We're a small start-up selling aerial patrols of pipelines and power lines. Our first crews need aircraft this season, so I want you to design a fixed-wing drone with four rotors that takes off and lands vertically. Plan on 50 a year. Parts and outside work should stay under €3,000 per aircraft, and I can't pay for big production tools.

It should weigh 3.2 kg ready to fly, carry a camera head of up to 250 g, and hover for 6 minutes on no more than 700 W. On its wings it should cover 12 km per charge at 15 m/s. It has to run on the packs we already stock: four-cell, 14.8 V, 3.3 Ah, 106 x 43 x 35 mm, as many as you need. The camera is our 19 mm square video unit. In forward flight it must look from straight ahead to 50 degrees down. Crews fly on dry days up to 35 °C. They land in rough clearings, so keep the span under 1.7 m, let it stand on a 20 degree slope and let it take a touchdown at 1 m/s.

One person carries it and works it alone. It travels in an estate car, so nothing may be longer than 900 mm once it's packed. Batteries get changed without tools, and a damaged wing should come off with one hex key. Somebody standing next to it must be able to stop all four motors without reaching near the propellers. The pilot must be able to do the same by radio, even if the autopilot has hung.

# The design

**What hovering and cruising ask for**

My weight estimate is 3.65 kg, or 35.8 N, so I size everything for that and not for the 3.2 kg wanted. Each rotor lifts 9 N on average. A 9 inch propeller sweeps 0.041 m², which needs 84 W in ideal flow. With half of the power lost in blades, motor and controller, four rotors take about 700 W.

One stocked pack holds 49 Wh. Using four fifths of it gives little over 3 minutes of hover, so the aircraft needs two.

For touchdown I take 1 m/s stopped in 13 mm, which with the weight itself makes 5 g, or 180 N, with one leg landing first.

**Pitching the whole aircraft instead of its rotors**

Separate lift rotors with a pusher need a fifth motor, controller and propeller. That is over 100 g, and four propellers then idle in cruise. Tilting rotors need a pivot and an actuator in each thrust path.

I let the aircraft stand on its tail and pitch over, so the same four fixed rotors lift and pull. The price is a camera that faces the sky in hover.

**Two wings within the span limit**

One 1.5 m wing of this planform has about 0.32 m². At 15 m/s it would need a lift coefficient of 0.8, too close to the stall for a reflexed section. Two wings halve that to 0.4. They also carry the rotors in a rectangle without booms.

The wings stand 420 mm apart, the near one lower in cruise, joined by one fin, with a leg under each rotor. The mass centre is about 371 mm up and 192 mm from the nearer row of legs, so the aircraft tips at 27 degrees. A 250 mm gap would leave 107 mm and tip at 16 degrees, which fails the slope.

**Foam that has to be hollow**

At 50 a year I choose polyurethane foam poured in closed moulds. Steam-moulded bead foam needs dearer tools, and hand-laid carbon skins need too many hours. Both wings share the same panels, backs, elevons and root patches, so each of these needs only a left and a right mould.

This foam weighs about 150 kg/m³. A solid panel of 2 litres would weigh 0.3 kg, and four would take 1.2 kg. The panels are therefore 3.5 mm shells with 4 mm ribs, closed by a glued back. Walls must draw straight from the mould, and cross holes for spars and hinges are drilled afterwards.

The fin halves are routed from block, since their flat glue face and shallow pockets suit a router.

**Spars that carry the load and let go**

Each panel has two carbon tubes, 10 mm outside and 9 mm inside. In a 4 g pull-up a panel lifts 26 N, centred 365 mm outside the clamp. Shared by two tubes, 4.7 N m over a section modulus of 34 mm³ gives about 140 MPa, which is modest for carbon.

The tubes plug into printed nylon junctions, and one screw clamps each. Glue would be lighter, but then the aircraft wouldn't fit the car. On a one-leg landing, 180 N acts 150 mm outside the seam. Over the 78 mm between the tubes that pulls 350 N. With its screw 10 mm from the tube's axis, a plain clamp would hold an estimated 450 N. That is only 1.3 times the pull for what keeps a wing on, so each screw stands 5 mm from the axis and crosses a notch in the tube's side, which locks the tube by shape. The shorter lever leaves about 310 N of grip, so the notch must be able to take the whole pull. That puts about 100 MPa on the 3.5 mm² of wall that meets the screw. Lift strains the tube least at its side, so the notch only raises the 140 MPa to about 160. This joint needs a test in pull and in bending, which must show that the 0.5 mm tube walls bear both.

Two 12 mm tubes tie the wings together through the fin, bonded for good.

**Rotors, nacelles and legs**

Each 2216 outrunner drives its propeller directly. The mass centre lies 18 mm to the far side of the rotors' centre, so a far rotor lifts 9.7 N and a near one 8.2 N. The far motors then need about 0.15 N m, which is their full lasting rating. Full throttle gives 14 N each, or 1.56 times the weight in all.

The motor bolts to a 2.5 mm phenolic laminate bulkhead, clamped between printed cowl and tube. A scoop turns propeller air past the speed controller and out through a side port and the rear plug.

The legs are 8 x 6 mm carbon tubes. With 236 mm free and a modulus of 100 GPa, one buckles near 610 N against the 180 N landing load.

**Elevons and camera**

At 25 m/s and full 25 degree throw, an elevon 307 mm long and 42 mm deep needs about 0.06 N m, taking a hinge coefficient of 0.3. The servo stalls at 0.18 N m. Servo arm and horn are both 16 mm, so the linkage is 1:1.

The camera tilts 30 degrees up and 60 down on a direct gimbal motor, between fixed stops. Four hollow silicone balls keep rotor shaking from it. An acrylic dome covers it, held in a printed collar.

**Two packs, one stop line**

Each wing has its own pack and power board, and the two 14.8 V supplies are never joined. This keeps heavy current out of the fin. Only signals, 5 V and the stop line pass there, through a straight 18 mm way that takes the leads with their plugs on. Speed controller and servo leads run between the wing spars to the boards.

The stop line opens a transistor ahead of every speed controller. A latching switch in the back of the far right panel, about 95 mm from the wing tip, grounds it. So does a switched output of the radio receiver. Neither needs the autopilot's program, though the receiver gets its 5 V through the autopilot.

The switch lies about 230 mm outside the nearest propeller's circle. In the pod's flank, an arm would have to go down between two turning propellers. The wing is about 17 mm thick here, too thin for an ordinary button 18 mm deep, so this one is 10 mm deep. Its lead runs behind the rear spar.

The satellite receiver with its compass sits in the far nose. Two brass screws hold that nose, because magnets would disturb the compass. Magnets hold the camera nose and the lids.

**Putting it together and keeping it going**

1. Junctions, power board and battery stops go on a plywood tray, which is glued into the centre section on two moulded pegs.
2. Spars, saddle and a draw cord are shut into each panel, and a second cord into the one with the stop switch. Switch, servo, elevon and nacelle follow.
3. Panels slide into the junctions. Then the fin is glued round its spars and bonded to both wings.
4. Noses, packs and lids go on. Propellers come last, with the packs unplugged.

To free a panel, the crew lifts the lid, takes out two screws with a 2 mm key and pulls three plugs. The panel with the stop switch has a fourth plug. The far pack lifts straight out. The near one tips 26 degrees to pass between fin and nose.

For carrying, the skid has a handle over a 16 mm deep finger space, and the fin's middle has thicker foam behind its leading edge.

**Check against the brief**

- Mass 3.2 kg: missed, at an estimated 3.65 kg. The dense foam is the price of cheap moulds. Some 450 g must come off, so the mouldings need a lighter foam. Its density and strength, and whether it fills 3.5 mm walls in such moulds, have to be worked out and tested. The model that follows still has the dense foam.
- Hover 6 minutes within 700 W: just missed by calculation. The far pack gives 27 A, so 2.64 Ah lasts 5.9 minutes. With 21 A from the near pack that makes about 710 W. A full 250 g camera head is heavier than the one I counted and takes more. Getting down to 3.2 kg helps here too: 710 W x (3.2 / 3.65)^1.5 is about 580 W. With a full head on top, at 3.45 kg, the same sum gives about 650 W and 6.4 minutes, which is close enough that it must be measured.
- Camera head 250 g: to be tested. It sits over the near wing, whose rotors have torque to spare.
- 12 km at 15 m/s: to be tested. After a minute of hover, 66 Wh at an estimated 240 W gives about 15 km.
- Stocked packs and 19 mm camera: met in size. Each pack has 1.5 mm of play between its stops, and the cradle is made to the camera's width. The buyer must still say whether the packs give 54 A (16C) for full throttle, and where the camera's screw holes are.
- Span under 1.7 m: met, 1.5 m.
- Packed length 900 mm: met. A panel with its spars is 742 mm.
- View 50 degrees down: not shown yet. The camera tilts 60 degrees from the aircraft's axis, but the wings cruise nose-up. That angle has to be worked out, and may take 10 degrees at most. Seen from the tilted lens, the collar's ring hides what lies more than about 80 degrees from straight ahead, so a wide lens loses its lower edge at full tilt.
- 20 degree slope: met at 27 degrees by calculation. The fin clears level ground by 60 mm. Legs 40 mm shorter would let the aircraft lean to 30 degrees but leave the fin only 20 mm, and a stone under it could lift a leg.
- Touchdown at 1 m/s: to be tested, clamps first. The 13 mm of give is assumed, and the feet have only 1.5 mm of rubber. If frame and ground don't give the rest, softer feet are needed.
- 35 °C: to be tested. No motor or controller temperature is known. The far motors hover at their full rating, so their heat must be worked out, and a larger motor fitted if it is too much.
- One-person carrying: to be tried, since the finger space takes about three fingers.
- Batteries without tools: met. Wing off with one hex key: met.
- Both ways of stopping the motors: provided, to be tested with the autopilot's program halted. The switch hangs on a plug of its panel, so the crew must try it each time the panel has been off. A break elsewhere in the stop line would go unnoticed, so the boards still need a way to check the line before arming.
- €3,000: not costed. Poured foam, shared moulds, printed nylon and hobby motors serve it. Parts, outside work and the moulds themselves need quotes.
- Aircraft this season: open until foam and clamps are settled and suppliers give dates.

Two more weak spots remain. Frame twist takes away some of the rotors' yaw torque, so the elevons must help; whether both suffice in wind has to be worked out. Cruise also needs about 4 degrees of up elevon, which costs drag. If the range falls short, the wing section needs more reflex.

design.py (build123d, millimetres) builds the pieces and their assembly, and ends with product, the parts list, where each made piece names the folder of its shop programs. Part 1 of 3:

FILE: design.py
"""Biplane tail-sitter: two foam flying wings joined by a fin, four rotors, four elevons and a camera nose.

x runs along the span, y from belly to back, z from tail to nose. Airframe pieces have their origin 40 above the floor,
under the middle of their wing's chord plane; the near wing is the lower one in cruise.
"""
import functools
import math

from build123d import *


# ---- Layout
GAP = 420  # between the chord planes of the two wings
NEAR, FAR = -GAP / 2, GAP / 2
STAND = 40  # the legs hold the airframe's origin so high, which keeps the fin clear of stones
ROOT = 161  # seam between centre section and panel
DIHEDRAL = 3
SEAM = 0.3  # joint round an inlay or lid
BOND, PRINT_BOND = 0.2, 0.4  # a bonded socket is this much wider than its tube: moulded or drilled, and printed
DRAFT = 1
LEAD_IN = 2  # of the lids and noses, which are put on by feel
SHELL, BACK_SHELL, LID_SHELL, POD_SHELL, RIB = 3.5, 3.7, 4, 5, 4
INSERT_D, INSERT_L = 4, 5
PILOT, TAPPING_HOLE = 1.7, 2.6  # tapping screws form their own threads in nylon, which locks them

# ---- Wing: rows of (x, leading edge z, trailing edge z, thickness / chord, camber)
TRAILING = 3  # thickness of every trailing edge
REFLEX = 0.8  # share of the chord at which the mean line crosses the chord
STUB_ROWS = [(34, 474, 148, 0.19, 0), (46, 466, 158, 0.18, 0.01), (56, 456, 161.5, 0.17, 0.02), (72, 433, 160, 0.145, 0.05),
             (90, 417.5, 157.5, 0.124, 0.1), (110, 408, 155, 0.114, 0.13), (132, 399, 152, 0.11, 0.15), (ROOT, 389, 149, 0.11, 0.15)]
PANEL_ROWS = [(x, lead, trail, 0.11, 0.15) for x, lead, trail in (
    (ROOT - 3, 390, 149.3), (192, 385, 146), (225, 387, 146), (262, 392, 148), (296, 393, 148), (335, 384, 144), (400, 356, 135.5),
    (480, 320.5, 125), (560, 285, 114.5), (640, 247, 104), (680, 224, 99.5), (706, 204, 97), (726, 181, 95), (739, 160, 93.5),
    (747, 135, 92.7), (751, 108, 92.2))]
PANEL_SECTIONS = 34
COVER_LINE, LINE_W, LINE_DEEP = [(ROOT - 5, 231), (544, 231), (544, 246), (380, 348), (ROOT - 5, 348)], 2, 0.8  # the seam over the spars is a moulded line
WING_BACK = [(ROOT - 5, 186), (318, 186), (318, 217), (700, 159), (700, 420), (ROOT - 5, 420)]  # lid of the panel
CELLS = [(ROOT + 5, 191), (311, 191), (311, 223), (680, 168), (680, 214), (630, 244), (514, 297), (364, 364), (311, 384), (235, 379), (ROOT + 5, 376)]
RIB_X, SERVO_BLOCK = (235, 364, 438, 514, 572, 630), ((436, 482), (252, 298))
PATCH_X, PATCH_Z, PATCH_FLOOR, FLANK_X = (76, 132), (231, 348), -3, 66
STRIP_ENDS = ((333, -7.5, 214), (697, -4.9, 160))  # floor of the carbon strip's groove
STRIP_W, STRIP_T = 3, 1

# ---- Spars and ways inside the wing
SPAR_D, SPAR_BORE, SPAR_Y = 10, 9, 2
FRONT_SPAR_Z, REAR_SPAR_Z = 320, 242
SPAR_START, SPAR_END_PLAY, FRONT_SPAR_L, REAR_SPAR_L = 9, 1, 360, 510
SPARS = ((FRONT_SPAR_Z, FRONT_SPAR_L), (REAR_SPAR_Z, REAR_SPAR_L))
LOOM_Z = (FRONT_SPAR_Z + REAR_SPAR_Z) / 2  # the leads run midway between the spars
LOOM_W, LOOM_H = 12, 9
LOOM_PORT = (295.5, 10, 16)  # x, width and length of the window by which the leads enter the panel
LEAD_H, LEAD_WAY = 8, ((295, LOOM_Z), (330, LOOM_Z), (449, 288))  # on to the servo, whose plug is 8 x 6
SWITCH_WAY, SWITCH_WAY_W, SWITCH_WAY_H = ((ROOT - 5, 215), (305, 226), (640, 197)), 7, 5  # behind the rear spar to the stop switch
ROOT_CORES = ((0, 212, 7, 30), (2, LOOM_Z, 16, 60), (2.5, 349, 15, 40))  # y, z, height and length of the hollows that run through each stub

# ---- Elevons
HINGE_X, HINGE_Z, HINGE_SWEEP = 455, 172.6, 10  # the hinge line where the horn stands
ELEVON_X = (349, 656)
ELEVON_GAPS = (2.6, 1.5)  # at its inner and outer end
HINGE_GAP, ELEVON_THROW = 0.5, 25
HINGE_STATIONS = (-80, 40, 165)  # along the hinge line from the horn
HINGE_D, HINGE_LEG, KNUCKLE_D = 3, 12, 3.4
HINGE_HOLE, HINGE_DEEP, HINGE_SINK = HINGE_D + 0.1, HINGE_LEG + 1, 6
ARM, LINK = 16, 104  # servo arm and horn are alike, so the linkage is a parallelogram
HORN_AFT, HORN_W, HORN_L, HORN_SEAT, HORN_T, HORN_BOSS = 21, 13, 20, 2.5, 2, 7
HORN_GRIP, SLEEVE_D = HORN_SEAT - 0.3, 4.6  # horn and plate squeeze the foam until they meet on the plate's sleeves
HORN_SCREWS = ((-3.5, -HORN_AFT + 6), (3.5, -HORN_AFT - 6))
BLADE_T, CLEVIS_W, CLEVIS_L, CLEVIS_SLOT, CLEVIS_THREAD, PIN_D, PIN_EYE = 1.5, 5, 21, 11, 6, 1.6, 1.8
ROD_L, ROD_THREAD = LINK - 2 * (CLEVIS_L - CLEVIS_THREAD), 15

# ---- Pods: rows of (z, half width, belly, back)
TAIL, NOSE_SEAM, NOSE_TIP = 113, 494, 594
POD_ROWS = [(TAIL, 22, 6, 34), (117, 27.5, 9, 37), (124, 31, 11.5, 38.5), (137, 36, 15.5, 40), (160, 45, 23, 43), (200, 58, 34, 48), (230, 64.5, 39.5, 51),
            (260, 69, 42, 53), (330, 72, 42, 55), (395, 71.5, 42, 55), (430, 69, 42, 55), (470, 63, 40.5, 54), (NOSE_SEAM, 58, 38, 52)]
NOSE_ROWS = [POD_ROWS[-1], (508, 54.5, 36, 49.5), (526, 49.5, 33, 45), (546, 42.5, 29, 39), (566, 33, 23, 30), (578, 25.5, 18, 23),
             (586, 18, 13, 16), (591.5, 10, 8, 9), (NOSE_TIP, 3.5, 3.5, 3.5)]
FULLNESS = (2.8, 2.3)  # of belly and back; 2 is an ellipse
KEEL = [(TAIL - 5, -1.5), (195, -29), (250, -38), (440, -38), (NOSE_SEAM + 2, -34)]  # (z, y): floor of the seats for skid and fin
RIDGE_ROWS = [(416, 11, 6, 6, -39), (470, 12, 6, 6, -38), (NOSE_SEAM, 11, 6, 6, -35.5)]  # moulded keel ridge, bare on the far pod
RIDGE_NOSE_ROWS = [RIDGE_ROWS[-1], (505, 8.5, 5.5, 5, -34.5), (511, 5, 4, 4, -34), (514, 1.5, 1.5, 1.5, -33.5)]
BLEND_ROWS = [(z, half, high, 1, -36) for z, half, high in (
    (296, 21, 4), (320, 38, 13), (350, 47, 20), (375, 46.5, 21), (397, 42, 19), (412, 33, 14), (420, 21, 9), (423, 9, 5))]  # from the far pod into the fin
BLEND_POCKETS = ((0, 80, -34.5), (29, 13, -45), (-29, 13, -45))  # x, width and floor: the blend is hollow toward the bay
GRIP_W, GRIP_Z, GRIP_FLOOR = 64, (331, 400), -31
PORT_W, PORT_Z = 65, (253, 317)  # moulded cut line of a camera port
DECK = 27  # where the canopy meets the centre section
BAY = [(28, 147), (45.5, 200), (57, 260), (60.5, 330), (59.5, 384), (49.5, 394), (49.5, 406), (59, 416), (48.5, 488)]  # (half width, z) at the deck
FORMER_Z, MOUTH_W, LEDGE = (216, LOOM_Z, 415), 74, -16  # the tray lies on the formers and on the sill of the mouth
PEG_X, PEG_W = 38, 8  # two pegs on the middle former locate the tray, and the jig that drills the spar holes
PLY, TRAY_T, FRAME_T = 3, 2, 4
TRAY_TOP, FRAME_FRONT = LEDGE + TRAY_T, NOSE_SEAM + FRAME_T
TRAY = [(13, 170), (35, 186), (37, 217), (47, 227), (47, 444), (34, 462), (34, FRAME_FRONT)]
TRAY_WINDOWS = ((0, LOOM_Z, 56, 48), (0, 401, 26, 92), (0, 478, 48, 18), (36, 412, 10, 22), (-36, 398, 10, 32))  # x, z, width and length
LIP_W, LIP_H, LIP_PLAY = 4.5, 5, 0.6
FINGER_Z, FINGER_W, FINGER_DEEP = 455, 22, 14  # a notch in each flank lets a fingertip under the lid
MAGNET_D, MAGNET_H = 6, 3
CANOPY_MAGNETS = ((18.5, 140), (56, 400))  # the front pair is 130 from the compass, where it makes 1 uT
NOSE_MAGNETS = ((46, -12), (42, 24))  # of the camera nose only
NOSE_SCREW, NOSE_EAR = (29, 5), 9  # the white nose holds the compass, so two brass screws hold it
CANOPY_VENTS, CANOPY_VENT = ((24, 440), (24, 178)), (6, 26)  # air comes in over the battery and leaves behind the board
FRAME_INSET, FRAME_WINDOW = 5, (2 * (TRAY[-1][0] + SEAM), 44)
SHELF_T, SHELF_RIM, SHELF_W, RAMP_WALL = 2, 5, 24, 1.2
SHELF_TOP = FRAME_FRONT + SHELF_T
PITOT_D, PITOT_L, PITOT_HELD = 4, 42, 30
STATIC_AT, STATIC_LEAN, STATIC_L = (44.5, 6, 540), 20, 13  # a flush port in each flank of the white nose
NIPPLE_D, NIPPLE_L, AIR_BORE, HOSE_D = 2, 6, 1.2, 3

# ---- Skid: rows of (z, half width, height, root, y of its foot)
SKID_ROWS = [(141, 3, 5, 5, -15), (147, 5.5, 8, 6, -17), (160, 7.5, 10, 7, -21), (197, 11.5, 12, 7, -32), (240, 16, 14, 7, -39), (300, 19, 16, 7, -40),
             (330, 19, 17, 7, -40), (420, 19, 17, 7, -40), (448, 18.5, 16, 7, -40), (472, 16.5, 14, 7, -39), (495, 12.5, 12, 7, -37),
             (506, 10, 10, 6, -37), (512, 6.5, 7, 5, -37), (515, 3, 4, 4, -37)]
SKID_WALL = 1.5
HANDLE_Z, HANDLE_UNDER, HANDLE_W = (326, 421), -47, (30, 22)
WAIST_Z = (352, 396)
SKID_SLOT, SKID_SCOOP, SKID_HOLE, SKID_RIB = (301, 15, 33), (433, 15, 20), (240, 9), (275, 5, 14)  # z, width, length
SKID_RIB_Y = (-54.2, -56)

# ---- Fin
FIN_CHORD, FIN_RATIO = 380, 0.1
FIN_ENDS = ((NEAR - 2, 20), (FAR + 22, 40))  # (y, z) of its trailing edge at each end
FIN_RAKE = (FIN_ENDS[1][1] - FIN_ENDS[0][1]) / (FIN_ENDS[1][0] - FIN_ENDS[0][0])
FIN_STEP_Z, FIN_CORNER, FIN_PLAY, HATCH_SLOT_Y = TAIL - 4, 3.5, 0.4, 45
FIN_ARCH = [(440, 52), (260, 47), (195, 41), (150, DECK)]  # (z, y): its near end follows the hatches, which leaves room for fingers and for the pack
FIN_SPAR_D, FIN_SPAR_BORE, FIN_SPAR_L = 12, 10, 458
FIN_BAYS, FIN_BAY_L, FIN_WALL = (-103, 6, 115), 105, 2  # y and length of the pockets in each half, and the least wall over them
FIN_TERRACES, FIN_POCKET_R = range(2, 18), 6.5  # depths of their stepped floors
FIN_NOSE_L, FIN_NOSE_WALLS = 110, (FIN_WALL, 6, FIN_WALL)  # each pocket's wall behind the leading edge: a hand lifts the aircraft over the middle one
HARNESS_D, HARNESS_Z = 18, 206  # a straight way, through which a rod draws each lead with its plug, the widest 14 x 4
JUNCTION_X, JUNCTION_D, JUNCTION_POST_D, JUNCTION_TOP, JUNCTION_LUG = 48, 15, 17, 24, (26, 12)
CLAMP_AT, CLAMP_TOP, CLAMP_SLIT, CLAMP_L, EAR_W = (42, 5), 3.1, 3, 28, 9  # each socket is slit, and a screw draws it tight on its spar; the slit stays open
SPAR_NOTCH_D = 3.6  # in the spar's side, where the screw crosses it at the dihedral and locks it
CLAMP_BORE, CLAMP_DEEP, CLAMP_RELIEF = SPAR_D + 0.1, JUNCTION_X - SPAR_START + SPAR_END_PLAY, 4  # drilled to size; a relief at the floor takes the drill's point
CLAMP_TIP_HOLE = 4  # in the tray, free for each screw's tip as its clamp closes

# ---- Nacelles
NACELLE_X, NACELLE_DROP = 311, 38  # in the panel: along it, and to the belly side of its chord plane
NACELLE_D, NACELLE_WALL = 40, 1
NACELLE_BORE = NACELLE_D - 2 * NACELLE_WALL
SPIGOT_D = NACELLE_BORE - 0.5
NACELLE_END, COWL_Z, COWL_TOP = 196, 400, 452.5
COWL_SCREW_R, COWL_LUG_R, COWL_LUG_T, COWL_BOSS_H = 16.3, 13.9, 3, 8.5  # four screws stand inside the cowl, round the motor
COWL_SCREWS = ((COWL_SCREW_R, 0), (0, COWL_SCREW_R), (-COWL_SCREW_R, 0), (0, -COWL_SCREW_R))
SCOOP_D, SCOOP_Y, SCOOP_Z, WINDOW_TOP = 32, (2, 10), (419, 431), 446.5  # on its wing side the cowl is open, and a scoop turns the slipstream in
PYLON_W, PYLON_Z, PYLON_FOOT = 16, (238, 326), -10.8
POST_Z, POST_D, POST_PILOT = (LOOM_Z - 22, LOOM_Z + 22), 10, 2
SADDLE_W, SADDLE_H, SADDLE_SEAT = 11, 14, 6
NACELLE_PORT = (372, 11, 28, 72)  # z, width, length, degrees from the wing
LEG_D, LEG_BORE, LEG_SOCKET, FOOT_T = 8, 6, 40, 1.5
LEG_L, PLUG_FLANGE = STAND + NACELLE_END + LEG_SOCKET - FOOT_T, 2
LEG_SCREW_Z, LEG_PILOT_L = 11, 10  # one screw on the wing side holds plug and leg, which are changed together
PROP_Z, PROP_D, PROP_PITCH, HUB_D, HUB_H = 463, 228.6, 127, 14, 8  # 9 x 5 inch
PROP_ANGLES = (-52, -75, -42, -52)
PROP_HANDS = (1, -1, -1, 1)  # diagonal rotors turn the same way
SPINNER_D, SPINNER_TIP, SPINNER_WALL, SPINNER_SCREW_Y, SPINNER_SCREW_Z = 34, 490, 1.5, 11.3, 464
MOTOR_SEAT, BACKPLATE_FLANGE, BACKPLATE_T, BACKPLATE_BORE, REGISTER_D = 454, 1.5, 3.5, 5.03, 30.6
MOTOR_D, MOTOR_H, MOTOR_BASE, MOTOR_STATOR, MOTOR_STACK, MOTOR_DEEP, MOTOR_STUD = 28, 34, 27, 22, 16, 4, 21  # outrunner 2216
MOTOR_HOLES = ((9.5, 0), (-9.5, 0), (0, 8), (0, -8))  # the 16 x 19 cross of 28 mm outrunners
MOTOR_Z, SHAFT_HOLE = MOTOR_SEAT - MOTOR_H, 5.1
MOTOR_TUBE, MOTOR_BEARING, MOTOR_SHANK = 11, (4, 9, 4), 9  # the stud is plain where it centres backplate and propeller
BELL_WINDOW_R, BELL_WINDOW_ANGLE = 9.7, 36
DRIVE_PIN, DRIVE_HOLE, DRIVE_REACH = (3, 14), 2.98, 2.4  # two pins in the backplate enter the bell's windows and stand beside the blades' roots
DRIVE_PINS = [tuple(Vector(side * BELL_WINDOW_R, 0).rotate(Axis.Z, BELL_WINDOW_ANGLE))[:2] for side in (1, -1)]
BULKHEAD_T, BULKHEAD_BORE, VENT_R, VENT_D = 2.5, 7, 12, 9.5
ESC, ESC_Y, ESC_Z = (25, 9, 52), -11, 280

# ---- Camera nose: rows of (z, half width, belly, back, middle, fullness of belly and back)
DOME_Y, DOME_Z, DOME_R, DOME_T = 6, 554.5, 37.5, 1.2
NECK_Z, NECK_R, RING_R, RING_TOP, COLLAR_WALL = 543, 40.5, 42, 565, 1.5
COLLAR_ROWS = [(*POD_ROWS[-1], 0, *FULLNESS), (505, 56, 38.3, 50.5, 0.5, 2.6, 2.25), (514, 54, 39, 49, 1.5, 2.4, 2.2), (523, 51, 40, 47, 3, 2.25, 2.1),
               (532, 47, 40.5, 44.5, 4.5, 2.1, 2.05), (539, 43, 40.5, 42, 5.6, 2, 2), (NECK_Z, NECK_R, NECK_R, NECK_R, DOME_Y, 2, 2)]
GIMBAL_PLATE_Z, GIMBAL_EAR_X = 521, 42.5
DAMPER_D, DAMPER_H, DAMPER_WALL, DAMPER_NECK, DAMPER_LIP = 10, 8, 0.8, 4.5, (6, 1.5)  # soft, hollow balls keep the rotors' shaking from the camera
DAMPERS = [(x, y) for x in (-17, 17) for y in (-12, 12)]
YOKE_Z, YOKE_T, YOKE_ARM_R = GIMBAL_PLATE_Z + PLY + DAMPER_H, PLY, 9
CAMERA_W, CAMERA_BACK, CAMERA_FRONT, LENS_D, LENS_TOP = 19, -11, 6, 14, 14
CHEEK_X, TILT_MOTOR_D, TILT_MOTOR_X, TILT_HOLES = 10, 23, (14, 27), (-6, 6)
BEARING = (3, 7, 3)  # 683
BEARING_X, PIVOT_L, CRADLE_T = -21, 12, 2.5
BEARING_SEAT, PIVOT_HOLE, HUB_END = BEARING[1] + 0.03, BEARING[0] + 0.05, BEARING_X + 3.5  # seat reamed and hole drilled, for retaining compound
CAMERA_SCREWS = (-5, 5)
TILT_RANGE, LUG_ANGLE, STOP_ANGLE, STOP_R, STOP_END = (-30, 60), 24, 30, (5, 8.8), -14  # a lug on the cradle swings between two stops on the yoke
GIMBAL_PORT, EAR_PILOT_L = (0, 22), 8

# ---- Equipment in the pods
BATTERY_W, BATTERY_H, BATTERY_L, BATTERY_Z = 43, 35, 106, 348
BATTERY_PLAY, BATTERY_TILT = 1.5, 26  # the near pack is tipped up by this angle, and drawn out between fin and nose
STOP_H, STOP_T, STOP_CHEEK, STOP_FLARE, STOP_FOOT, STOP_PEG, STOP_PEG_D = 14, 1.5, 14, 4, 9, (16, -5), 4
STRAP_Z, STRAP_W, STRAP_T = (378, 429), 20, 1.2
XT60, XT30, NOSE_PLUG = (8.2, 15.7, 8, 7.5), (5.2, 10.2, 5.5, 5.5), (7, 11, 8, 7)  # thickness, width, body of each half, overlap
XT60_PINS, XT30_PINS, XT30_BEND = (7.2, 4.3, 4.5), (5, 1.7, 1.9), 2.5  # pitch, pin, hole in the board
XT60_AT, XT30_AT, NOSE_PLUG_AT = (29.5, 15.5), (35.5, -2), (-39, 422)  # (x, z) on the board, and on the tray
BOARD_W, BOARD_L, BOARD_T, BOARD_CORNER, BOARD_Z, STANDOFF = 88, 52, 1.6, 4, LOOM_Z, 10
BOARD_HOLES, BOARD_HOLE_D = [(x, z) for x in (-39, 39) for z in (-21, 21)], 3.2
BOARD_TOP = TRAY_TOP + STANDOFF + BOARD_T
POLES = (("+", 0.5), ("-", -0.5))
BOARD_PADS = {**{"battery" + pole: (XT60_AT[0], XT60_AT[1] + half * XT60_PINS[0]) for pole, half in POLES},  # (x, z) from the board's middle
              **{name + pole: (side * XT30_AT[0], XT30_AT[1] + side * half * XT30_PINS[0]) for name, side in (("right", 1), ("left", -1)) for pole, half in POLES}}
PAD_HOLES = {"battery": XT60_PINS[2], "right": XT30_PINS[2], "left": XT30_PINS[2]}
BOARD_SOCKETS = {"autopilot": (0, -21.5), **{f"{name} {what}": (side * x, z) for name, side in (("right", 1), ("left", -1))
                                             for what, x, z in (("servo", 29.5, -21), ("signal", 29.5, -13.5), ("stop", 20.5, -21.5))}}
AUTOPILOT, PAD_T = (70, 15.5, 38), 3  # it lies across the pod, so that its sockets are out from under the fin
AUTOPILOT_PORTS = {"near board": (23.5, 27, 10), "buzzer": (23.5, 8, 2), "receiver": (30, 29, 3), "telemetry": (30, 12, 6),
                   "far board": (-23.5, 27, 10), "sensors": (-23.5, 9, 6), "video": (-30, 29, 4), "camera": (-30, 12, 6)}  # x, z and pins on its lid
GH_PITCH, GH_ENDS, GH_W = 1.25, 3.25, 4.3  # latched JST GH sockets
RECEIVER, TELEMETRY, VIDEO = (20, 9, 40), (20, 10, 44), (20, 9, 30)
RECEIVER_AT, TELEMETRY_AT, VIDEO_AT, BUZZER_Z = (36.5, 342), (36.5, 390), (-36.5, 345), 178
BUTTON_AT, BUTTON_D, BUTTON_L = (655, 9.6, 197), 12, 10  # in the far right panel's back, 230 outside the propeller's circle
BUZZER = (9, 6)
GNSS_D, GNSS_H, GNSS_Y, GNSS_LEAN = 40, 11, 16, 45  # its aerial sees the sky both in hover and in cruise
AIRSPEED, AIRSPEED_Y, BARB_Y, TEE_D, TEE_H, TEE_ARM = (22, 18, 8), -19, 4.5, 4, 8, 7
TILT_DRIVER = (20, 20, 4)

# ---- Servo, 13 g class: its output is the z axis, and the ears' underside lies on z = 0
SERVO_L, SERVO_W, SERVO_EARS, SERVO_EAR_T, SERVO_HOLES = 22.8, 12.2, 32.3, 2.5, 27.8
SERVO_UP, SERVO_DOWN, SERVO_AXIS, SERVO_BOSS_H, SPLINE_D, SPLINE_H = 6.8, 15.9, 6.1, 4, 4.8, 3
ARM_TOP = SERVO_UP + SERVO_BOSS_H + SPLINE_H + 1.2
ARM_PLANE = ARM_TOP - BLADE_T / 2


# ======== Outer bodies

UP = (Align.CENTER, Align.CENTER, Align.MIN)
DOWN = (Align.CENTER, Align.CENTER, Align.MAX)


def plan(y):
    """A sketch plane along the wing at y, drawn in (x, z); it extrudes toward the belly."""
    return Plane.XZ.offset(-y)


def both(points):
    """Points with their mirror images across the middle."""
    return [(side * x, v) for x, v in points for side in (1, -1)]


def closed(half):
    """An outline from its right half."""
    return [*half, *((-x, z) for x, z in reversed(half))]


def middle(pair):
    return (pair[0] + pair[1]) / 2


def span(pair):
    return pair[1] - pair[0]


def faired(rows, count):
    """Rows at even steps, on curves that pass through the given ones and never overshoot them."""
    steps = [math.dist(a[:2], b[:2]) for a, b in zip(rows, rows[1:])]
    rates = [[(v - u) / h for u, v in zip(a, b)] for a, b, h in zip(rows, rows[1:], steps)]
    slopes = [rates[0], *([2 * p * q / (p + q) if p * q > 0 else 0 for p, q in zip(a, b)] for a, b in zip(rates, rates[1:])), rates[-1]]
    out = []
    for i in range(count - 1):
        s, k = i * sum(steps) / (count - 1), 0
        while s > steps[k]:
            s, k = s - steps[k], k + 1
        t, h = s / steps[k], steps[k]
        out.append([(1 + 2 * t) * (1 - t) ** 2 * a + t * (1 - t) ** 2 * h * p + t * t * (3 - 2 * t) * b + t * t * (t - 1) * h * q
                    for a, b, p, q in zip(rows[k], rows[k + 1], slopes[k], slopes[k + 1])])
    return [*out, rows[-1]]


def half_thickness(s, chord, ratio):
    """NACA four-digit thickness at the share s of the chord, opened to a blunt trailing edge."""
    return 5 * ratio * chord * (0.2969 * s ** 0.5 - 0.126 * s - 0.3516 * s ** 2 + 0.2843 * s ** 3 - 0.1036 * s ** 4) + TRAILING / 2 * s ** 0.5


def foil(lead, trail, ratio, camber=0):
    """(height, z) round an aerofoil: from the trailing edge over the back to the nose, and back along the belly."""
    chord, shares = lead - trail, [(k / 12) ** 2 for k in range(13)]
    stations = [(s, 1) for s in reversed(shares)] + [(s, -1) for s in shares[1:]]
    return [(camber * chord * s * (1 - s) * (REFLEX - s) + side * half_thickness(s, chord, ratio), lead - s * chord) for s, side in stations]


def foil_wire(points):
    return Wire([Edge.make_spline([Vector(p) for p in points], parameters=list(range(len(points)))), Edge.make_line(points[-1], points[0])])


def wing_body(rows, count):
    return Solid.make_loft([foil_wire([(x, y, z) for y, z in foil(*section)]) for x, *section in faired(rows, count)])


def oval(z, half, belly, back, y=0, full_belly=FULLNESS[0], full_back=FULLNESS[1]):
    """A pod's section at z, widest at y."""
    points = []
    for k in range(24):
        across, high = math.sin(k * math.pi / 12), math.cos(k * math.pi / 12)
        depth, full = (back, full_back) if high > 0 else (belly, full_belly)
        swell = (abs(across) ** full + abs(high) ** full) ** (-1 / full)
        points.append(Vector(half * across * swell, y + depth * high * swell, z))
    return Wire([Edge.make_spline(points, periodic=True, parameters=list(range(25)))])


def pod_body(rows, count, wall=0):
    return Solid.make_loft([oval(z, half - wall, belly - wall, back - wall, *rest) for z, half, belly, back, *rest in faired(rows, count)])


@functools.cache
def pod_skin():
    return pod_body(POD_ROWS, 40)


@functools.cache
def stub_skin():
    return wing_body(STUB_ROWS, 12)


@functools.cache
def panel_skin():
    """The right panel as it lies flat; its root face leans by the dihedral."""
    with BuildPart() as panel:
        add(wing_body(PANEL_ROWS, PANEL_SECTIONS))
        split(bisect_by=Plane((ROOT, 0, 0), z_dir=Vector(1, 0, 0).rotate(Axis.Z, -DIHEDRAL)))
    return panel.part


def fin_trail(y):
    return FIN_ENDS[0][1] + (y - FIN_ENDS[0][0]) * FIN_RAKE


def fin_section(y, play=0):
    """(x, z) round the fin at y in the whole aircraft, with play all round."""
    lead, trail = fin_trail(y) + FIN_CHORD + 3 * play, fin_trail(y) - 3 * play
    return foil(lead, trail, FIN_RATIO + 2 * play / FIN_CHORD)


def fin_hole(wing, y):
    """In a wing's frame: room for the fin where it passes the height y."""
    return Solid.extrude(Face(foil_wire([(x, y - 45, z) for x, z in fin_section(wing + y, FIN_PLAY)])), (0, 90, 0))


def panel_place(side):
    """From a panel lying flat to its place on the centre section."""
    return Pos(side * ROOT, 0, 0) * Rot(0, 0, side * DIHEDRAL) * Pos(-side * ROOT, 0, 0)


def hinge_place(side):
    """In a panel: origin on the hinge line at the horn, x along that line, z forward."""
    return Pos(side * HINGE_X, 0, HINGE_Z) * Rot(0, side * HINGE_SWEEP, 0)


def mirrored(piece):
    with BuildPart() as other:
        mirror(piece, about=Plane.YZ)
    return other.part


# ======== Centre sections, canopies and the white nose

def belly_side():
    """All that lies to the belly side of the keel line."""
    with BuildPart() as side:
        with BuildSketch(Plane.YZ):
            Polygon(*[(y, z) for z, y in KEEL], (-90, KEEL[-1][0]), (-90, KEEL[0][0]), align=None)
        extrude(amount=40, both=True)
    return side.part


def bay_outline(inset=0):
    with BuildSketch() as outline:
        Polygon(*closed(BAY), align=None)
        if inset:
            offset(amount=-inset, kind=Kind.INTERSECTION)
        fillet(outline.vertices(), max(7 - inset, 3))
    return outline.sketch


def shell_room(skin, cells, way, start=0, wall=SHELL):
    """What a shell leaves free under its wall, from y = start toward the back (1) or the belly (-1)."""
    with BuildPart() as room:
        extrude(plan(start) * cells, amount=30, dir=(0, way, 0))
        add(Pos(0, -way * wall, 0) * skin, mode=Mode.INTERSECT)
    return room.part


@functools.cache
def bay_room():
    """The equipment bay. Its floor clears the keel and the hand grip, and its mouth opens into the nose"""
    grip, (z0, z1) = GRIP_FLOOR + SHELL, (GRIP_Z[0] - SHELL, GRIP_Z[1] + SHELL)
    keel = [(y + SHELL, z) for z, y in KEEL]
    with BuildPart() as bay:
        extrude(plan(DECK + 1) * bay_outline(), amount=DECK + 40, dir=(0, -1, 0), taper=DRAFT)
        add(Pos(0, POD_SHELL, 0) * pod_skin(), mode=Mode.INTERSECT)
        with BuildSketch(Plane.YZ):
            Polygon(*keel[:3], (keel[2][0], z0), (grip, z0), (grip, z1), (keel[3][0], z1), *keel[3:], (-50, keel[-1][1]), (-50, keel[0][1]), align=None)
            with Locations(*[(LEDGE, z) for z in FORMER_Z]):
                Rectangle(30, POD_SHELL, align=(Align.MAX, Align.CENTER))
        extrude(amount=80, both=True, mode=Mode.SUBTRACT)
        with Locations(*[(x, LEDGE, FORMER_Z[1]) for x in (PEG_X, -PEG_X)]):
            Box(PEG_W, 2 * TRAY_T + 2, POD_SHELL, mode=Mode.SUBTRACT)
        with Locations((0, LEDGE, BAY[-1][1] - 5)):
            Box(MOUTH_W, DECK + 1 - LEDGE, 20, align=(Align.CENTER, Align.MIN, Align.MIN))
    return bay.part


def patch_outline(inset=0):
    with BuildSketch() as outline:
        with Locations((middle(PATCH_X), middle(PATCH_Z))):
            RectangleRounded(span(PATCH_X) - 2 * inset, span(PATCH_Z) - 2 * inset, 4)
    return outline.sketch


@functools.cache
def wiring_bays():
    """Each root patch's seat, and the hollow under it, which takes the slack of the wing's leads"""
    with BuildPart() as bays:
        add(shell_room(stub_skin(), patch_outline(RIB), 1, PATCH_FLOOR))
        extrude(plan(PATCH_FLOOR) * patch_outline(), amount=25, dir=(0, -1, 0))
        mirror(about=Plane.YZ)
    return bays.part


def root_hollows(side, beyond=2):
    """They run from a stub's root face into the bay; the leads pass through the middle one, but the stop switch's through the aft one"""
    with BuildPart() as hollows:
        with BuildSketch(Plane.YZ.offset(side * (ROOT + beyond))):
            for y, z, high, length in ROOT_CORES:
                with Locations((y, z)):
                    SlotOverall(length, high, rotation=90)
        extrude(amount=-side * (ROOT + beyond - PEG_X))
    return hollows.part


def spar_holes(side):
    """Drilled through a stub at the dihedral"""
    return [panel_place(side) * Solid.make_cylinder((SPAR_D + BOND) / 2, ROOT + 2 - JUNCTION_X, Plane((side * (ROOT + 2), SPAR_Y, z), z_dir=(-side, 0, 0))) for z, _ in SPARS]


def stub_lines():
    """The moulded lines that run on from the right root patch: to the pod's flank, to the panel's cover and to the trailing edge."""
    (inner, outer), (aft, fore), corner = PATCH_X, PATCH_Z, (Align.MAX, Align.MAX)
    with BuildPart() as lines:
        with BuildSketch(plan(0)):
            with Locations((ROOT, aft + LINE_W)):
                Rectangle(ROOT - FLANK_X, LINE_W, align=corner)
            with Locations((ROOT, fore)):
                Rectangle(ROOT - inner, LINE_W, align=corner)
            with Locations((outer, fore)):
                Rectangle(LINE_W, fore - TAIL, align=corner)
        extrude(amount=30)
        add(Pos(0, LINE_DEEP, 0) * stub_skin(), mode=Mode.SUBTRACT)
    return lines.part


def magnet_pockets(points, y, depth):
    with BuildPart() as pockets:
        with BuildSketch(plan(y)):
            with Locations(*points):
                Circle((MAGNET_D + BOND) / 2)
        extrude(amount=depth)
    return pockets.part


@functools.cache
def centre_blank():
    """What both centre sections share: pod, wing stubs, bay, patch seats, finger notches and camera port line."""
    with BuildPart() as stub:
        add(stub_skin())
        add(stub_lines(), mode=Mode.SUBTRACT)
    with BuildPart() as centre:
        add(pod_skin())
        add(stub.part)
        add(mirrored(stub.part))
        split(bisect_by=plan(DECK))
        add(bay_room(), mode=Mode.SUBTRACT)
        add(magnet_pockets(both(CANOPY_MAGNETS), DECK, MAGNET_H), mode=Mode.SUBTRACT)
        add(wiring_bays(), mode=Mode.SUBTRACT)
        add([root_hollows(1), root_hollows(-1)], mode=Mode.SUBTRACT)
        with BuildSketch(Plane.YZ):
            with Locations((DECK, FINGER_Z)):
                RectangleRounded(2 * FINGER_DEEP, FINGER_W, 6)
        extrude(amount=ROOT, both=True, mode=Mode.SUBTRACT)
        with BuildSketch(plan(KEEL[2][1] - 0.5)):
            with Locations((0, middle(PORT_Z))):
                RectangleRounded(PORT_W, span(PORT_Z), 4)
                RectangleRounded(PORT_W - 2 * LINE_W, span(PORT_Z) - 2 * LINE_W, 4 - LINE_W, mode=Mode.SUBTRACT)
        extrude(amount=10, mode=Mode.SUBTRACT)
    return centre.part


def skid_seat():
    rows = faired([row[:2] for row in SKID_ROWS], 30)
    edge = [(half + 0.5, z) for z, half in rows]
    with BuildPart() as seat:
        with BuildSketch(plan(0)):
            with BuildLine():
                Spline(*edge)
                Spline(*[(-x, z) for x, z in edge])
                for x, z, beyond in ((*edge[0], -2), (*edge[-1], 2)):
                    ThreePointArc((x, z), (0, z + beyond), (-x, z))
            make_face()
        extrude(amount=60)
        add(belly_side(), mode=Mode.INTERSECT)
    return seat.part


def make_near_centre_section(drilled=True):
    with BuildPart() as centre:
        add(centre_blank())
        with BuildSketch(plan(GRIP_FLOOR)):
            with Locations((0, middle(GRIP_Z))):
                RectangleRounded(GRIP_W - 2, span(GRIP_Z) - 2, 6)
        extrude(amount=15, taper=-8, mode=Mode.SUBTRACT)
        add(skid_seat(), mode=Mode.SUBTRACT)
        if drilled:
            add(spar_holes(1) + spar_holes(-1), mode=Mode.SUBTRACT)
    return centre.part


def fin_ways():
    """(z, diameter) of what runs along the fin: its spars and the harness."""
    return [(z, FIN_SPAR_D + BOND) for z, _ in SPARS] + [(HARNESS_Z, HARNESS_D)]


def fin_passages():
    with BuildPart() as passages:
        with BuildSketch(plan(LEDGE)):
            for z, d in fin_ways():
                with Locations((0, z)):
                    Circle(d / 2)
        extrude(amount=28)
    return passages.part


def make_far_centre_section(drilled=True):
    with BuildPart() as centre:
        add(centre_blank())
        add(pod_body(RIDGE_ROWS, 6))
        add(pod_body(BLEND_ROWS, 16))
        for x, width, floor in BLEND_POCKETS:
            with BuildSketch(plan(LEDGE)):
                with Locations((x, middle(GRIP_Z))):
                    RectangleRounded(width, span(GRIP_Z), 6)
            extrude(amount=LEDGE - floor, taper=DRAFT, mode=Mode.SUBTRACT)
        add([fin_hole(FAR, KEEL[2][1]) & belly_side(), fin_passages()], mode=Mode.SUBTRACT)
        if drilled:
            add(spar_holes(1) + spar_holes(-1), mode=Mode.SUBTRACT)
    return centre.part


@functools.cache
def make_root_patch_right():
    with BuildPart() as patch:
        extrude(plan(PATCH_FLOOR) * patch_outline(SEAM), amount=25, dir=(0, -1, 0))
        add(stub_skin(), mode=Mode.INTERSECT)
        add(shell_room(stub_skin(), patch_outline(RIB), -1, PATCH_FLOOR), mode=Mode.SUBTRACT)
        add(spar_holes(1), mode=Mode.SUBTRACT)
    return patch.part


def make_root_patch_left():
    return mirrored(make_root_patch_right())


@functools.cache
def make_canopy():
    """The far pod's hatch: a chamfered lip leads it into the bay, and four magnets hold it"""
    with BuildPart() as room:
        extrude(plan(60) * bay_outline(LIP_W + LIP_PLAY), amount=50, dir=(0, -1, 0))
        add(Pos(0, -LID_SHELL, 0) * pod_skin(), mode=Mode.INTERSECT)
    with BuildPart() as lip:
        extrude(plan(DECK) * bay_outline(LIP_PLAY), amount=LIP_H, dir=(0, -1, 0))
        chamfer(lip.edges().group_by(Axis.Y)[0], LEAD_IN)
    with BuildPart() as canopy:
        add(pod_skin())
        split(bisect_by=plan(DECK), keep=Keep.BOTTOM)
        add(lip.part)
        add([room.part, magnet_pockets(both(CANOPY_MAGNETS), DECK + MAGNET_H, MAGNET_H)], mode=Mode.SUBTRACT)
        with BuildSketch(plan(60)):
            with Locations(*both(CANOPY_VENTS)):
                SlotOverall(*reversed(CANOPY_VENT), rotation=90)
        extrude(amount=60 - DECK, mode=Mode.SUBTRACT)
    return canopy.part


@functools.cache
def make_side_hatch_right():
    """On the near pod the fin passes through the canopy, which comes off in two halves"""
    with BuildPart() as hatch:
        add(make_canopy())
        add(fin_hole(NEAR, HATCH_SLOT_Y), mode=Mode.SUBTRACT)
        split(bisect_by=Plane.YZ.offset(SEAM))
    return hatch.part


def make_side_hatch_left():
    return mirrored(make_side_hatch_right())


def frame_outline(play=0, z=0):
    return Face(oval(z, *(v - FRAME_INSET + play for v in POD_ROWS[-1][1:])))


def nose_seat(floor):
    """The recess in either nose for the nose frame, with its lead-in"""
    steps = ((SEAM + LEAD_IN, NOSE_SEAM), (SEAM, NOSE_SEAM + LEAD_IN), (SEAM, floor))
    return Solid.make_loft([frame_outline(*step).outer_wire() for step in steps], ruled=True)


def static_planes():
    """On the white nose's flanks, facing out."""
    x, y, z = STATIC_AT
    return [Plane((side * x, y, z), z_dir=Vector(side, 0, 0).rotate(Axis.Y, -side * STATIC_LEAN)) for side in (1, -1)]


def make_nose_cone(drilled=True):
    with BuildPart() as room:  # the pitot tube's nipple stands out of its boss into it
        add(pod_body(NOSE_ROWS[:-3], 10, POD_SHELL))
        with Locations((0, 0, NOSE_TIP)):
            Cylinder(PITOT_D / 2 + POD_SHELL, PITOT_HELD, align=DOWN, mode=Mode.SUBTRACT)
        split(bisect_by=Plane.XY.offset(FRAME_FRONT))
    with BuildPart() as nose:
        add(pod_body(NOSE_ROWS, 18))
        add(pod_body(RIDGE_NOSE_ROWS, 6))
        add([room.part, nose_seat(SHELF_TOP)], mode=Mode.SUBTRACT)
        with Locations((0, 0, NOSE_TIP)):
            Hole((PITOT_D + BOND) / 2, PITOT_L)
        if drilled:
            with Locations(*static_planes()):
                Hole((PITOT_D + BOND) / 2, STATIC_L)
    return nose.part


# ======== Wing panels

def hinge_holes(way):
    """Countersunk blind holes for the hinges: forward into the panel (1), or aft into the elevon (-1)."""
    r, depth = HINGE_HOLE / 2, HINGE_DEEP
    with BuildPart() as hole:
        with BuildSketch(Plane.XZ):
            Polygon((0, 0), (HINGE_SINK / 2 + HINGE_GAP, 0), (r, HINGE_GAP + HINGE_SINK / 2 - r), (r, depth), (0, depth + r / math.tan(math.radians(59))), align=None)
        revolve(axis=Axis.Z)
    return [hinge_place(1) * Pos(x, 0, 0) * Rot(90 - 90 * way, 0, 0) * hole.part for x in HINGE_STATIONS]


def strip_place(side):
    start, end = (Vector(side * x, y, z) for x, y, z in STRIP_ENDS)
    along = (end - start).normalized()
    return Plane((start + end) / 2, x_dir=along, z_dir=along.cross(Vector(0, -1, 0).cross(along))).location


def saddle_room():
    with BuildPart() as room:
        with BuildSketch(Plane.YZ.offset(NACELLE_X)):
            with Locations((SPAR_Y, LOOM_Z)):
                SlotCenterToCenter(FRONT_SPAR_Z - REAR_SPAR_Z, SADDLE_H + 2 * BOND, rotation=90)
                Rectangle(SPAR_Y, FRONT_SPAR_Z - REAR_SPAR_Z + SADDLE_H + 2 * BOND, align=(Align.MAX, Align.CENTER))
        extrude(amount=SADDLE_W / 2 + BOND, both=True)
        with Locations((NACELLE_X, SPAR_Y, LOOM_Z)):  # in line with the saddle's slot, for the servo's plug
            Box(SADDLE_W + 2 * RIB + 2, LEAD_H, LOOM_W)
    return room.part


def spar_grooves():
    with BuildPart() as grooves:
        for z, length in SPARS:
            with BuildSketch(Plane.YZ.offset(ROOT - 5)):
                with Locations((SPAR_Y, z)):
                    Circle((SPAR_D + BOND) / 2)
                    Rectangle(SPAR_Y, SPAR_D + BOND, align=(Align.MAX, Align.CENTER))
            extrude(amount=SPAR_START + length + 6 - ROOT)
    return grooves.part


@functools.cache
def panel_channels():
    """Notches in the ribs for spars and leads, and the saddle's pocket"""
    with BuildPart() as channels:
        with BuildSketch(plan(LOOM_H)):
            with Locations((ROOT - 5, LOOM_Z)):
                Rectangle(LOOM_PORT[0] - ROOT + 5, LOOM_W, align=(Align.MIN, Align.CENTER))
            for a, b in zip(LEAD_WAY, LEAD_WAY[1:]):
                SlotCenterPoint((middle((a[0], b[0])), middle((a[1], b[1]))), b, LOOM_W)
        extrude(amount=LOOM_H)
        with BuildSketch(plan(SWITCH_WAY_H)):
            for a, b in zip(SWITCH_WAY, SWITCH_WAY[1:]):
                SlotCenterPoint((middle((a[0], b[0])), middle((a[1], b[1]))), b, SWITCH_WAY_W)
        extrude(amount=SWITCH_WAY_H)
        add([spar_grooves(), saddle_room()])
    return channels.part


def servo_window():
    """The servo lies on its side on the panel, and is glued by its flanks"""
    mid = LINK + SERVO_AXIS - SERVO_L / 2
    with BuildPart() as window:
        with BuildSketch(plan(25)):
            with Locations((-ARM_PLANE + (SERVO_UP - SERVO_DOWN) / 2, mid)):
                Rectangle(SERVO_UP + SERVO_DOWN + 2 * BOND, SERVO_L + BOND)
            with Locations((-ARM_PLANE + SERVO_EAR_T / 2, mid)):
                Rectangle(SERVO_EAR_T + 1, SERVO_EARS + 1)
            with Locations((-4.5, LINK - 1)):
                RectangleRounded(16, 22, 2)  # the arm swings here
            with Locations((-ARM_PLANE - SERVO_DOWN + 4, LINK + SERVO_AXIS + 2)):
                RectangleRounded(7, 12, 2)  # the lead turns here
        extrude(amount=25)
    return hinge_place(1) * window.part


def back_outline(inset=0):
    with BuildSketch() as outline:
        Polygon(*WING_BACK, align=None)
        if inset:
            offset(amount=-inset, kind=Kind.INTERSECTION)
        fillet(outline.vertices().filter_by_position(Axis.X, ROOT, 800), 4)
    return outline.sketch


@functools.cache
def wing_cells():
    """The cells between the ribs, round the blocks for saddle and servo"""
    with BuildSketch() as cells:
        Polygon(*CELLS, align=None)
        with Locations(*[(x, LOOM_Z) for x in (*RIB_X, NACELLE_X)]):
            Rectangle(RIB, 300, mode=Mode.SUBTRACT)
        with Locations((NACELLE_X, LOOM_Z)):
            Rectangle(SADDLE_W + 2 * RIB, FRONT_SPAR_Z - REAR_SPAR_Z + SADDLE_H + 2 * RIB, mode=Mode.SUBTRACT)
        with Locations(tuple(map(middle, SERVO_BLOCK))):
            Rectangle(*map(span, SERVO_BLOCK), mode=Mode.SUBTRACT)
        fillet(cells.vertices(), 3)
    return cells.sketch


def cover_line():
    with BuildPart() as line:
        with BuildSketch(plan(0)):
            Polygon(*COVER_LINE, align=None)
            offset(amount=-LINE_W, kind=Kind.INTERSECTION, mode=Mode.SUBTRACT)
        extrude(amount=20)
        add(Pos(0, LINE_DEEP, 0) * panel_skin(), mode=Mode.SUBTRACT)
    return max(line.solids(), key=lambda solid: solid.volume)


def elevon_span(inner=0, outer=0):
    return Solid.make_box(span(ELEVON_X) + inner + outer, 60, 250, Plane((ELEVON_X[0] - inner, -30, 0)))


def panel_holes():
    """The saddle's posts and the nacelle's leads pass the belly here"""
    with BuildPart() as holes:
        with BuildSketch(plan(0)):
            with Locations(*[(NACELLE_X, z) for z in POST_Z]):
                Circle(POST_D / 2 + SEAM)
            with Locations((LOOM_PORT[0], LOOM_Z)):
                RectangleRounded(*LOOM_PORT[1:], 3)
        extrude(amount=20)
    return holes.part


@functools.cache
def panel_moulding():
    with BuildPart() as panel:
        add(panel_skin())
        add(hinge_place(1) * Solid.make_box(600, 50, 90, Plane((-300, -25, HINGE_GAP - 90))) & elevon_span(*ELEVON_GAPS), mode=Mode.SUBTRACT)
        extrude(plan(0) * back_outline(), amount=25, dir=(0, 1, 0), mode=Mode.SUBTRACT)
        add(shell_room(panel_skin(), wing_cells(), -1), mode=Mode.SUBTRACT)
        add([spar_grooves(), saddle_room(), panel_holes()], mode=Mode.SUBTRACT)
        add(cover_line(), mode=Mode.SUBTRACT)
        with Locations(strip_place(1)):
            Box(math.dist(*STRIP_ENDS) + 2 * BOND, STRIP_W + BOND, 5, align=UP, mode=Mode.SUBTRACT)
    return panel.part


def make_wing_panel_right():
    with BuildPart() as panel:
        add(panel_moulding())
        add(hinge_holes(1), mode=Mode.SUBTRACT)
    return panel.part


def make_wing_panel_left():
    return mirrored(make_wing_panel_right())


@functools.cache
def make_wing_back_right():
    """Closes the panel over spars, saddle and leads"""
    with BuildPart() as back:
        extrude(plan(0) * back_outline(SEAM), amount=25, dir=(0, 1, 0))
        add(panel_skin(), mode=Mode.INTERSECT)
        add(shell_room(panel_skin(), wing_cells(), 1, wall=BACK_SHELL), mode=Mode.SUBTRACT)
        add(panel_channels(), mode=Mode.SUBTRACT)
        add(servo_window(), mode=Mode.SUBTRACT)
        with BuildSketch(plan(25)):
            with Locations(*[(NACELLE_X, z) for z in POST_Z]):
                Circle(3.5)  # the key reaches the nacelle's screws here
        extrude(amount=25, mode=Mode.SUBTRACT)
    return back.part


def make_wing_back_left():
    return mirrored(make_wing_back_right())


def make_switch_wing_back():
    """The far right panel's back: a right one, drilled and spot-faced for the stop switch"""
    with BuildPart() as back:
        add(make_wing_back_right())
        with Locations(Plane(BUTTON_AT, z_dir=(0, 1, 0))):
            Cylinder(BUTTON_D / 2 + 1 + SEAM, 10, align=UP, mode=Mode.SUBTRACT)
            Hole((BUTTON_D + BOND) / 2, BUTTON_L)
    return back.part


@functools.cache
def elevon_blank():
    """The right elevon, its nose bevelled both ways for the throw."""
    back = HINGE_GAP + 9 * math.tan(math.radians(ELEVON_THROW + 1))
    with BuildPart() as nose:
        with BuildSketch(Plane.YZ):
            Polygon(*closed([(1, -HINGE_GAP), (10, -back), (10, -90)]), align=None)
        extrude(amount=300, both=True)
    with BuildPart() as elevon:
        add(hinge_place(1) * nose.part & elevon_span())
        add(panel_skin(), mode=Mode.INTERSECT)
        for way in (1, -1):  # flat seats for the horn and its plate
            with BuildSketch(Plane(hinge_place(1) * plan(way * HORN_SEAT).location)):
                with Locations((0, -HORN_AFT)):
                    RectangleRounded(HORN_W + 2 * SEAM, HORN_L + 2 * SEAM, 3)
            extrude(amount=-way * 8, mode=Mode.SUBTRACT)
    return elevon.part


def horn_holes(side):
    return [hinge_place(side) * Solid.make_cylinder(SLEEVE_D / 2 + SEAM, 20, Plane((x, -10, z), z_dir=(0, 1, 0))) for x, z in HORN_SCREWS]


def elevon_moulding(side):
    with BuildPart() as elevon:
        add(elevon_blank() if side > 0 else mirrored(elevon_blank()))
        add(horn_holes(side), mode=Mode.SUBTRACT)
    return elevon.part


def make_elevon_right():
    with BuildPart() as elevon:
        add(elevon_moulding(1))
        add(hinge_holes(-1), mode=Mode.SUBTRACT)
    return elevon.part


def make_elevon_left():
    with BuildPart() as elevon:
        add(elevon_moulding(-1))
        add([hole.mirror(Plane.YZ) for hole in hinge_holes(-1)], mode=Mode.SUBTRACT)
    return elevon.part


# ======== Fin; its pieces have their origin midway between those of the wings

def fin_outline():
    """(y, z) round the fin: it stands on the near pod's deck and arches over its bay, follows the far pod's keel, and runs on behind both tails."""
    (near, _), (far, _) = FIN_ENDS
    (z0, y0), (z1, y1) = KEEL[:2]
    keel_end = FAR + y0 + (y1 - y0) * (FIN_STEP_Z - z0) / (z1 - z0)
    with BuildSketch() as outline:
        Polygon((near, 0), (far, 0), (far, FIN_STEP_Z), (keel_end, FIN_STEP_Z), *[(FAR + y, z) for z, y in KEEL[1:4]],
                *[(NEAR + y, z) for z, y in FIN_ARCH], (NEAR + DECK, FIN_STEP_Z), (near, FIN_STEP_Z), align=None)
        fillet([v for v in outline.vertices() if abs(v.Y - FIN_STEP_Z) < 0.01 and near < v.X < far], FIN_CORNER)
    return outline.sketch


def fin_terrace(depth, nose_wall):
    """Between which distances from the trailing edge a pocket of this depth leaves the fin its wall."""
    ahead = [v for v in range(FIN_CHORD) if half_thickness(1 - v / FIN_CHORD, FIN_CHORD, FIN_RATIO) >= depth + (nose_wall if v > FIN_CHORD - FIN_NOSE_L else FIN_WALL)]
    return ahead[0] + 3, ahead[-1] - 5


@functools.cache
def make_fin_half_right():
    start = NEAR - 10
    with BuildPart() as fin:
        add(Solid.extrude(Face(foil_wire([(x, start, z) for x, z in fin_section(start)])), Vector(0, 1, FIN_RAKE) * (GAP + 50)))
        extrude(Plane.YZ * fin_outline(), amount=30, dir=(1, 0, 0), mode=Mode.INTERSECT)
        with BuildSketch(Plane.XZ):
            for z, d in fin_ways():
                with Locations((0, z)):
                    Circle(d / 2)
        extrude(amount=GAP, both=True, mode=Mode.SUBTRACT)
        for bay, nose_wall in zip(FIN_BAYS, FIN_NOSE_WALLS):
            for depth in FIN_TERRACES:
                reach = fin_terrace(depth, nose_wall)
                with BuildSketch(Plane.YZ):
                    with Locations((bay, fin_trail(bay) + middle(reach))):
                        RectangleRounded(FIN_BAY_L, span(reach), FIN_POCKET_R)
                extrude(amount=depth, mode=Mode.SUBTRACT)
    return fin.part


def make_fin_half_left():
    return mirrored(make_fin_half_right())

def fin_rib(length):
    """Plywood end of the fin behind a pod's tail; flat, with the trailing edge on y = 0."""
    edge = [(half_thickness(1 - v / FIN_CHORD, FIN_CHORD, FIN_RATIO), v) for v in (0, length / 2, length)]
    with BuildPart() as rib:
        with BuildSketch():
            with BuildLine():
                for side in (1, -1):
                    ThreePointArc(*[(side * x, v) for x, v in edge])
                for x, v in (edge[0], edge[-1]):
                    Line((-x, v), (x, v))
            make_face()
        extrude(amount=PLY)
    return rib.part


def make_near_fin_rib():
    return fin_rib(TAIL - SEAM - FIN_ENDS[0][1])


def make_far_fin_rib():
    return fin_rib(FIN_STEP_Z - FIN_ENDS[1][1])


# ======== Plywood; flat, with the wing's z along y

def junction_places():
    """In a wing; each junction turns its lugs and ears away from the board."""
    return [Pos(0, 0, FRONT_SPAR_Z), Pos(0, 0, REAR_SPAR_Z) * Rot(0, 180, 0)]


def stop_places():
    """In a wing: behind the pack, and ahead of it."""
    return [Pos(0, TRAY_TOP, BATTERY_Z), Pos(0, TRAY_TOP, BATTERY_Z + BATTERY_L + BATTERY_PLAY) * Rot(0, 180, 0)]


def on_each(places, point):
    """(x, z) in the wing of a point and its mirror image, on each copy of a piece."""
    return both([(point[0], (place * Pos(0, 0, point[1])).position.Z) for place in places])


def make_tray():
    with BuildPart() as tray:
        with BuildSketch() as sheet:
            Polygon(*closed(TRAY), align=None)
            fillet(sheet.vertices().filter_by_position(Axis.Y, 0, NOSE_SEAM), 6)
            for z, d in fin_ways():
                with Locations((0, z)):
                    Circle(d / 2 + 0.1, mode=Mode.SUBTRACT)
            with Locations(*[(x, BOARD_Z + z) for x, z in BOARD_HOLES], *on_each(junction_places(), JUNCTION_LUG)):
                Circle(1.7, mode=Mode.SUBTRACT)
            with Locations(*on_each(junction_places(), CLAMP_AT)):
                Circle(CLAMP_TIP_HOLE / 2, mode=Mode.SUBTRACT)
            with Locations(*on_each(stop_places(), STOP_PEG)):
                Circle((STOP_PEG_D + SEAM) / 2, mode=Mode.SUBTRACT)
            with Locations(*both([(PEG_X, FORMER_Z[1])])):
                Rectangle(PEG_W + BOND, POD_SHELL + BOND, mode=Mode.SUBTRACT)
            with Locations(*both([(BATTERY_W / 2 + 1.4, z) for z in STRAP_Z])):
                RectangleRounded(3, STRAP_W + 2, 1, mode=Mode.SUBTRACT)
            for x, z, width, length in TRAY_WINDOWS:  # air to board and battery
                with Locations((x, z)):
                    RectangleRounded(width, length, 4, mode=Mode.SUBTRACT)
        extrude(amount=TRAY_T)
    return tray.part


def nose_ears():
    with BuildSketch() as ears:
        for x, y in both([NOSE_SCREW]):
            SlotCenterPoint((x + math.copysign(NOSE_EAR, x), y), (x, y), NOSE_EAR)
    return ears.sketch


def make_nose_frame():
    """Spigot for either nose; the tray's tongue locates it"""
    ears = nose_ears()
    with BuildPart() as frame:
        with BuildSketch():
            add(frame_outline())
            with Locations((0, LEDGE - SEAM + FRAME_WINDOW[1] / 2)):
                RectangleRounded(*FRAME_WINDOW, 0.5, mode=Mode.SUBTRACT)
            add(ears)
            with Locations(*both([NOSE_SCREW])):
                Circle(1.7, mode=Mode.SUBTRACT)
            with Locations(*both(NOSE_MAGNETS)):
                Circle((MAGNET_D + BOND) / 2, mode=Mode.SUBTRACT)
        extrude(amount=FRAME_T)
    return frame.part


def make_gimbal_plate():
    with BuildPart() as plate:
        with BuildSketch() as sheet:
            Circle(GIMBAL_PORT[1] + 8)
            SlotCenterToCenter(2 * GIMBAL_EAR_X, 10)
            fillet(sheet.vertices().filter_by_position(Axis.X, -35, 35).filter_by(lambda v: abs(v.Y) > 1), 4)
            with Locations(*DAMPERS):
                Circle(DAMPER_NECK / 2, mode=Mode.SUBTRACT)
            with Locations(*both([(GIMBAL_EAR_X, 0)])):
                Circle(TAPPING_HOLE / 2, mode=Mode.SUBTRACT)
            with Locations(GIMBAL_PORT):
                SlotOverall(16, 8, mode=Mode.SUBTRACT)
        extrude(amount=PLY)
    return plate.part


def make_autopilot_pad():
    """Soft open-cell sheet, not the airframe's rigid foam"""
    with BuildPart() as pad:
        with BuildSketch():
            RectangleRounded(AUTOPILOT[0] - 2, AUTOPILOT[2] - 2, 4)
        extrude(amount=PAD_T)
    return pad.part


def make_power_board():
    """Current sensor, fuses, stop switches and 5 V supply of one wing"""
    with BuildPart() as board:
        with BuildSketch():
            RectangleRounded(BOARD_W, BOARD_L, BOARD_CORNER)
            with Locations(*BOARD_HOLES):
                Circle(BOARD_HOLE_D / 2, mode=Mode.SUBTRACT)
            for name, (x, z) in BOARD_PADS.items():
                with Locations((x, -z)):
                    Circle(PAD_HOLES[name[:-1]] / 2, mode=Mode.SUBTRACT)
        extrude(amount=BOARD_T)
    return board.part


# ======== Printed structure

def lead_in(plane, d, size=0.6):
    """A chamfer at the mouth of a bore that runs along the plane's normal."""
    return Solid.make_cone(d / 2 + size + 0.1, d / 2 - 0.1, size + 0.2, plane.offset(-0.1))


def junction_sockets():
    """At the mouths of a junction's two sockets, facing in."""
    return [Plane(panel_place(side) * Plane((side * JUNCTION_X, SPAR_Y, 0), z_dir=(-side, 0, 0)).location) for side in (1, -1)]


def make_spar_junction():
    """Clamps two wing spars, at the dihedral, and ties them to a fin spar; z = 0 is the spars' plane"""
    (lug_x, lug_z), (ear_x, ear_z) = JUNCTION_LUG, CLAMP_AT
    sockets = junction_sockets()
    with BuildPart() as junction:
        with BuildSketch(plan(JUNCTION_TOP)):
            Circle(JUNCTION_POST_D / 2)
        extrude(amount=JUNCTION_TOP - TRAY_TOP)
        with BuildSketch(*sockets):
            Circle(JUNCTION_D / 2)
        extrude(amount=JUNCTION_X - 4)
        with BuildSketch(plan(TRAY_TOP + 7)):  # foot and lugs
            Rectangle(2 * JUNCTION_X - 2, 8)
            with Locations(*both([(lug_x, lug_z / 2)])):
                SlotCenterToCenter(lug_z, EAR_W, rotation=90)
        extrude(amount=7)
        with BuildSketch(plan(CLAMP_TOP)):  # ears of the clamps
            with Locations(*both([(ear_x, ear_z / 2 + 1)])):
                SlotCenterToCenter(ear_z - 2, EAR_W, rotation=90)
        extrude(amount=CLAMP_TOP - TRAY_TOP)
        with BuildSketch():  # gussets
            Polygon(*closed([(28, 0), (6, 20)]), align=None)
        extrude(amount=1.5, both=True)
        with BuildSketch(*sockets):
            Circle(CLAMP_BORE / 2)
        extrude(amount=CLAMP_DEEP, mode=Mode.SUBTRACT)
        with BuildSketch(*[mouth.offset(CLAMP_DEEP) for mouth in sockets]):
            Circle((SPAR_D + PRINT_BOND) / 2)
        extrude(amount=-CLAMP_RELIEF, mode=Mode.SUBTRACT)
        with Locations(*[panel_place(side) * Pos(side * JUNCTION_X, SPAR_Y, 0) for side in (1, -1)]):
            Box(2 * CLAMP_L, CLAMP_SLIT, ear_z + EAR_W, align=UP, mode=Mode.SUBTRACT)
        with Locations(plan(TRAY_TOP)):
            Hole((FIN_SPAR_D + PRINT_BOND) / 2)
            with Locations(*both([JUNCTION_LUG])):
                Hole(INSERT_D / 2)
            with Locations(*both([CLAMP_AT])):
                CounterBoreHole(1.7, INSERT_D / 2, INSERT_L + 0.5)
        add([lead_in(plane, CLAMP_BORE, 1) for plane in sockets], mode=Mode.SUBTRACT)
        add([lead_in(Plane((0, y, 0), z_dir=(0, way, 0)), FIN_SPAR_D + PRINT_BOND) for y, way in ((TRAY_TOP, 1), (JUNCTION_TOP, -1))], mode=Mode.SUBTRACT)
    return junction.part


def make_battery_stop():
    """A shoe for each end of the pack, whose flared cheeks guide it in; the pack lies toward +z"""
    inner, knee = (BATTERY_W + BATTERY_PLAY) / 2, STOP_H - STOP_FLARE
    flank = [(inner, 0), (inner, knee), (inner + STOP_FLARE / 2, STOP_H)]
    with BuildPart() as stop:
        with BuildSketch(Plane.XY.offset(-STOP_T)):
            Polygon(*closed([(x + STOP_T, y) for x, y in flank]), align=None)
        extrude(amount=STOP_T + STOP_CHEEK)
        with BuildSketch():
            Polygon(*closed(flank), align=None)
        extrude(amount=STOP_CHEEK, mode=Mode.SUBTRACT)
        Box(2 * (inner + STOP_T), STOP_T, STOP_FOOT, align=(Align.CENTER, Align.MIN, Align.MAX))
        with BuildSketch(Plane.YZ):
            Polygon((0, 0), (0, -STOP_FOOT), (STOP_T, -STOP_FOOT), (knee, 0), align=None)
        extrude(amount=STOP_T / 2, both=True)
        with BuildSketch(plan(0)):
            with Locations(*both([STOP_PEG])):
                Circle(STOP_PEG_D / 2)
        extrude(amount=TRAY_T)
        chamfer(stop.edges().group_by(Axis.Y)[0], 0.4)
    return stop.part
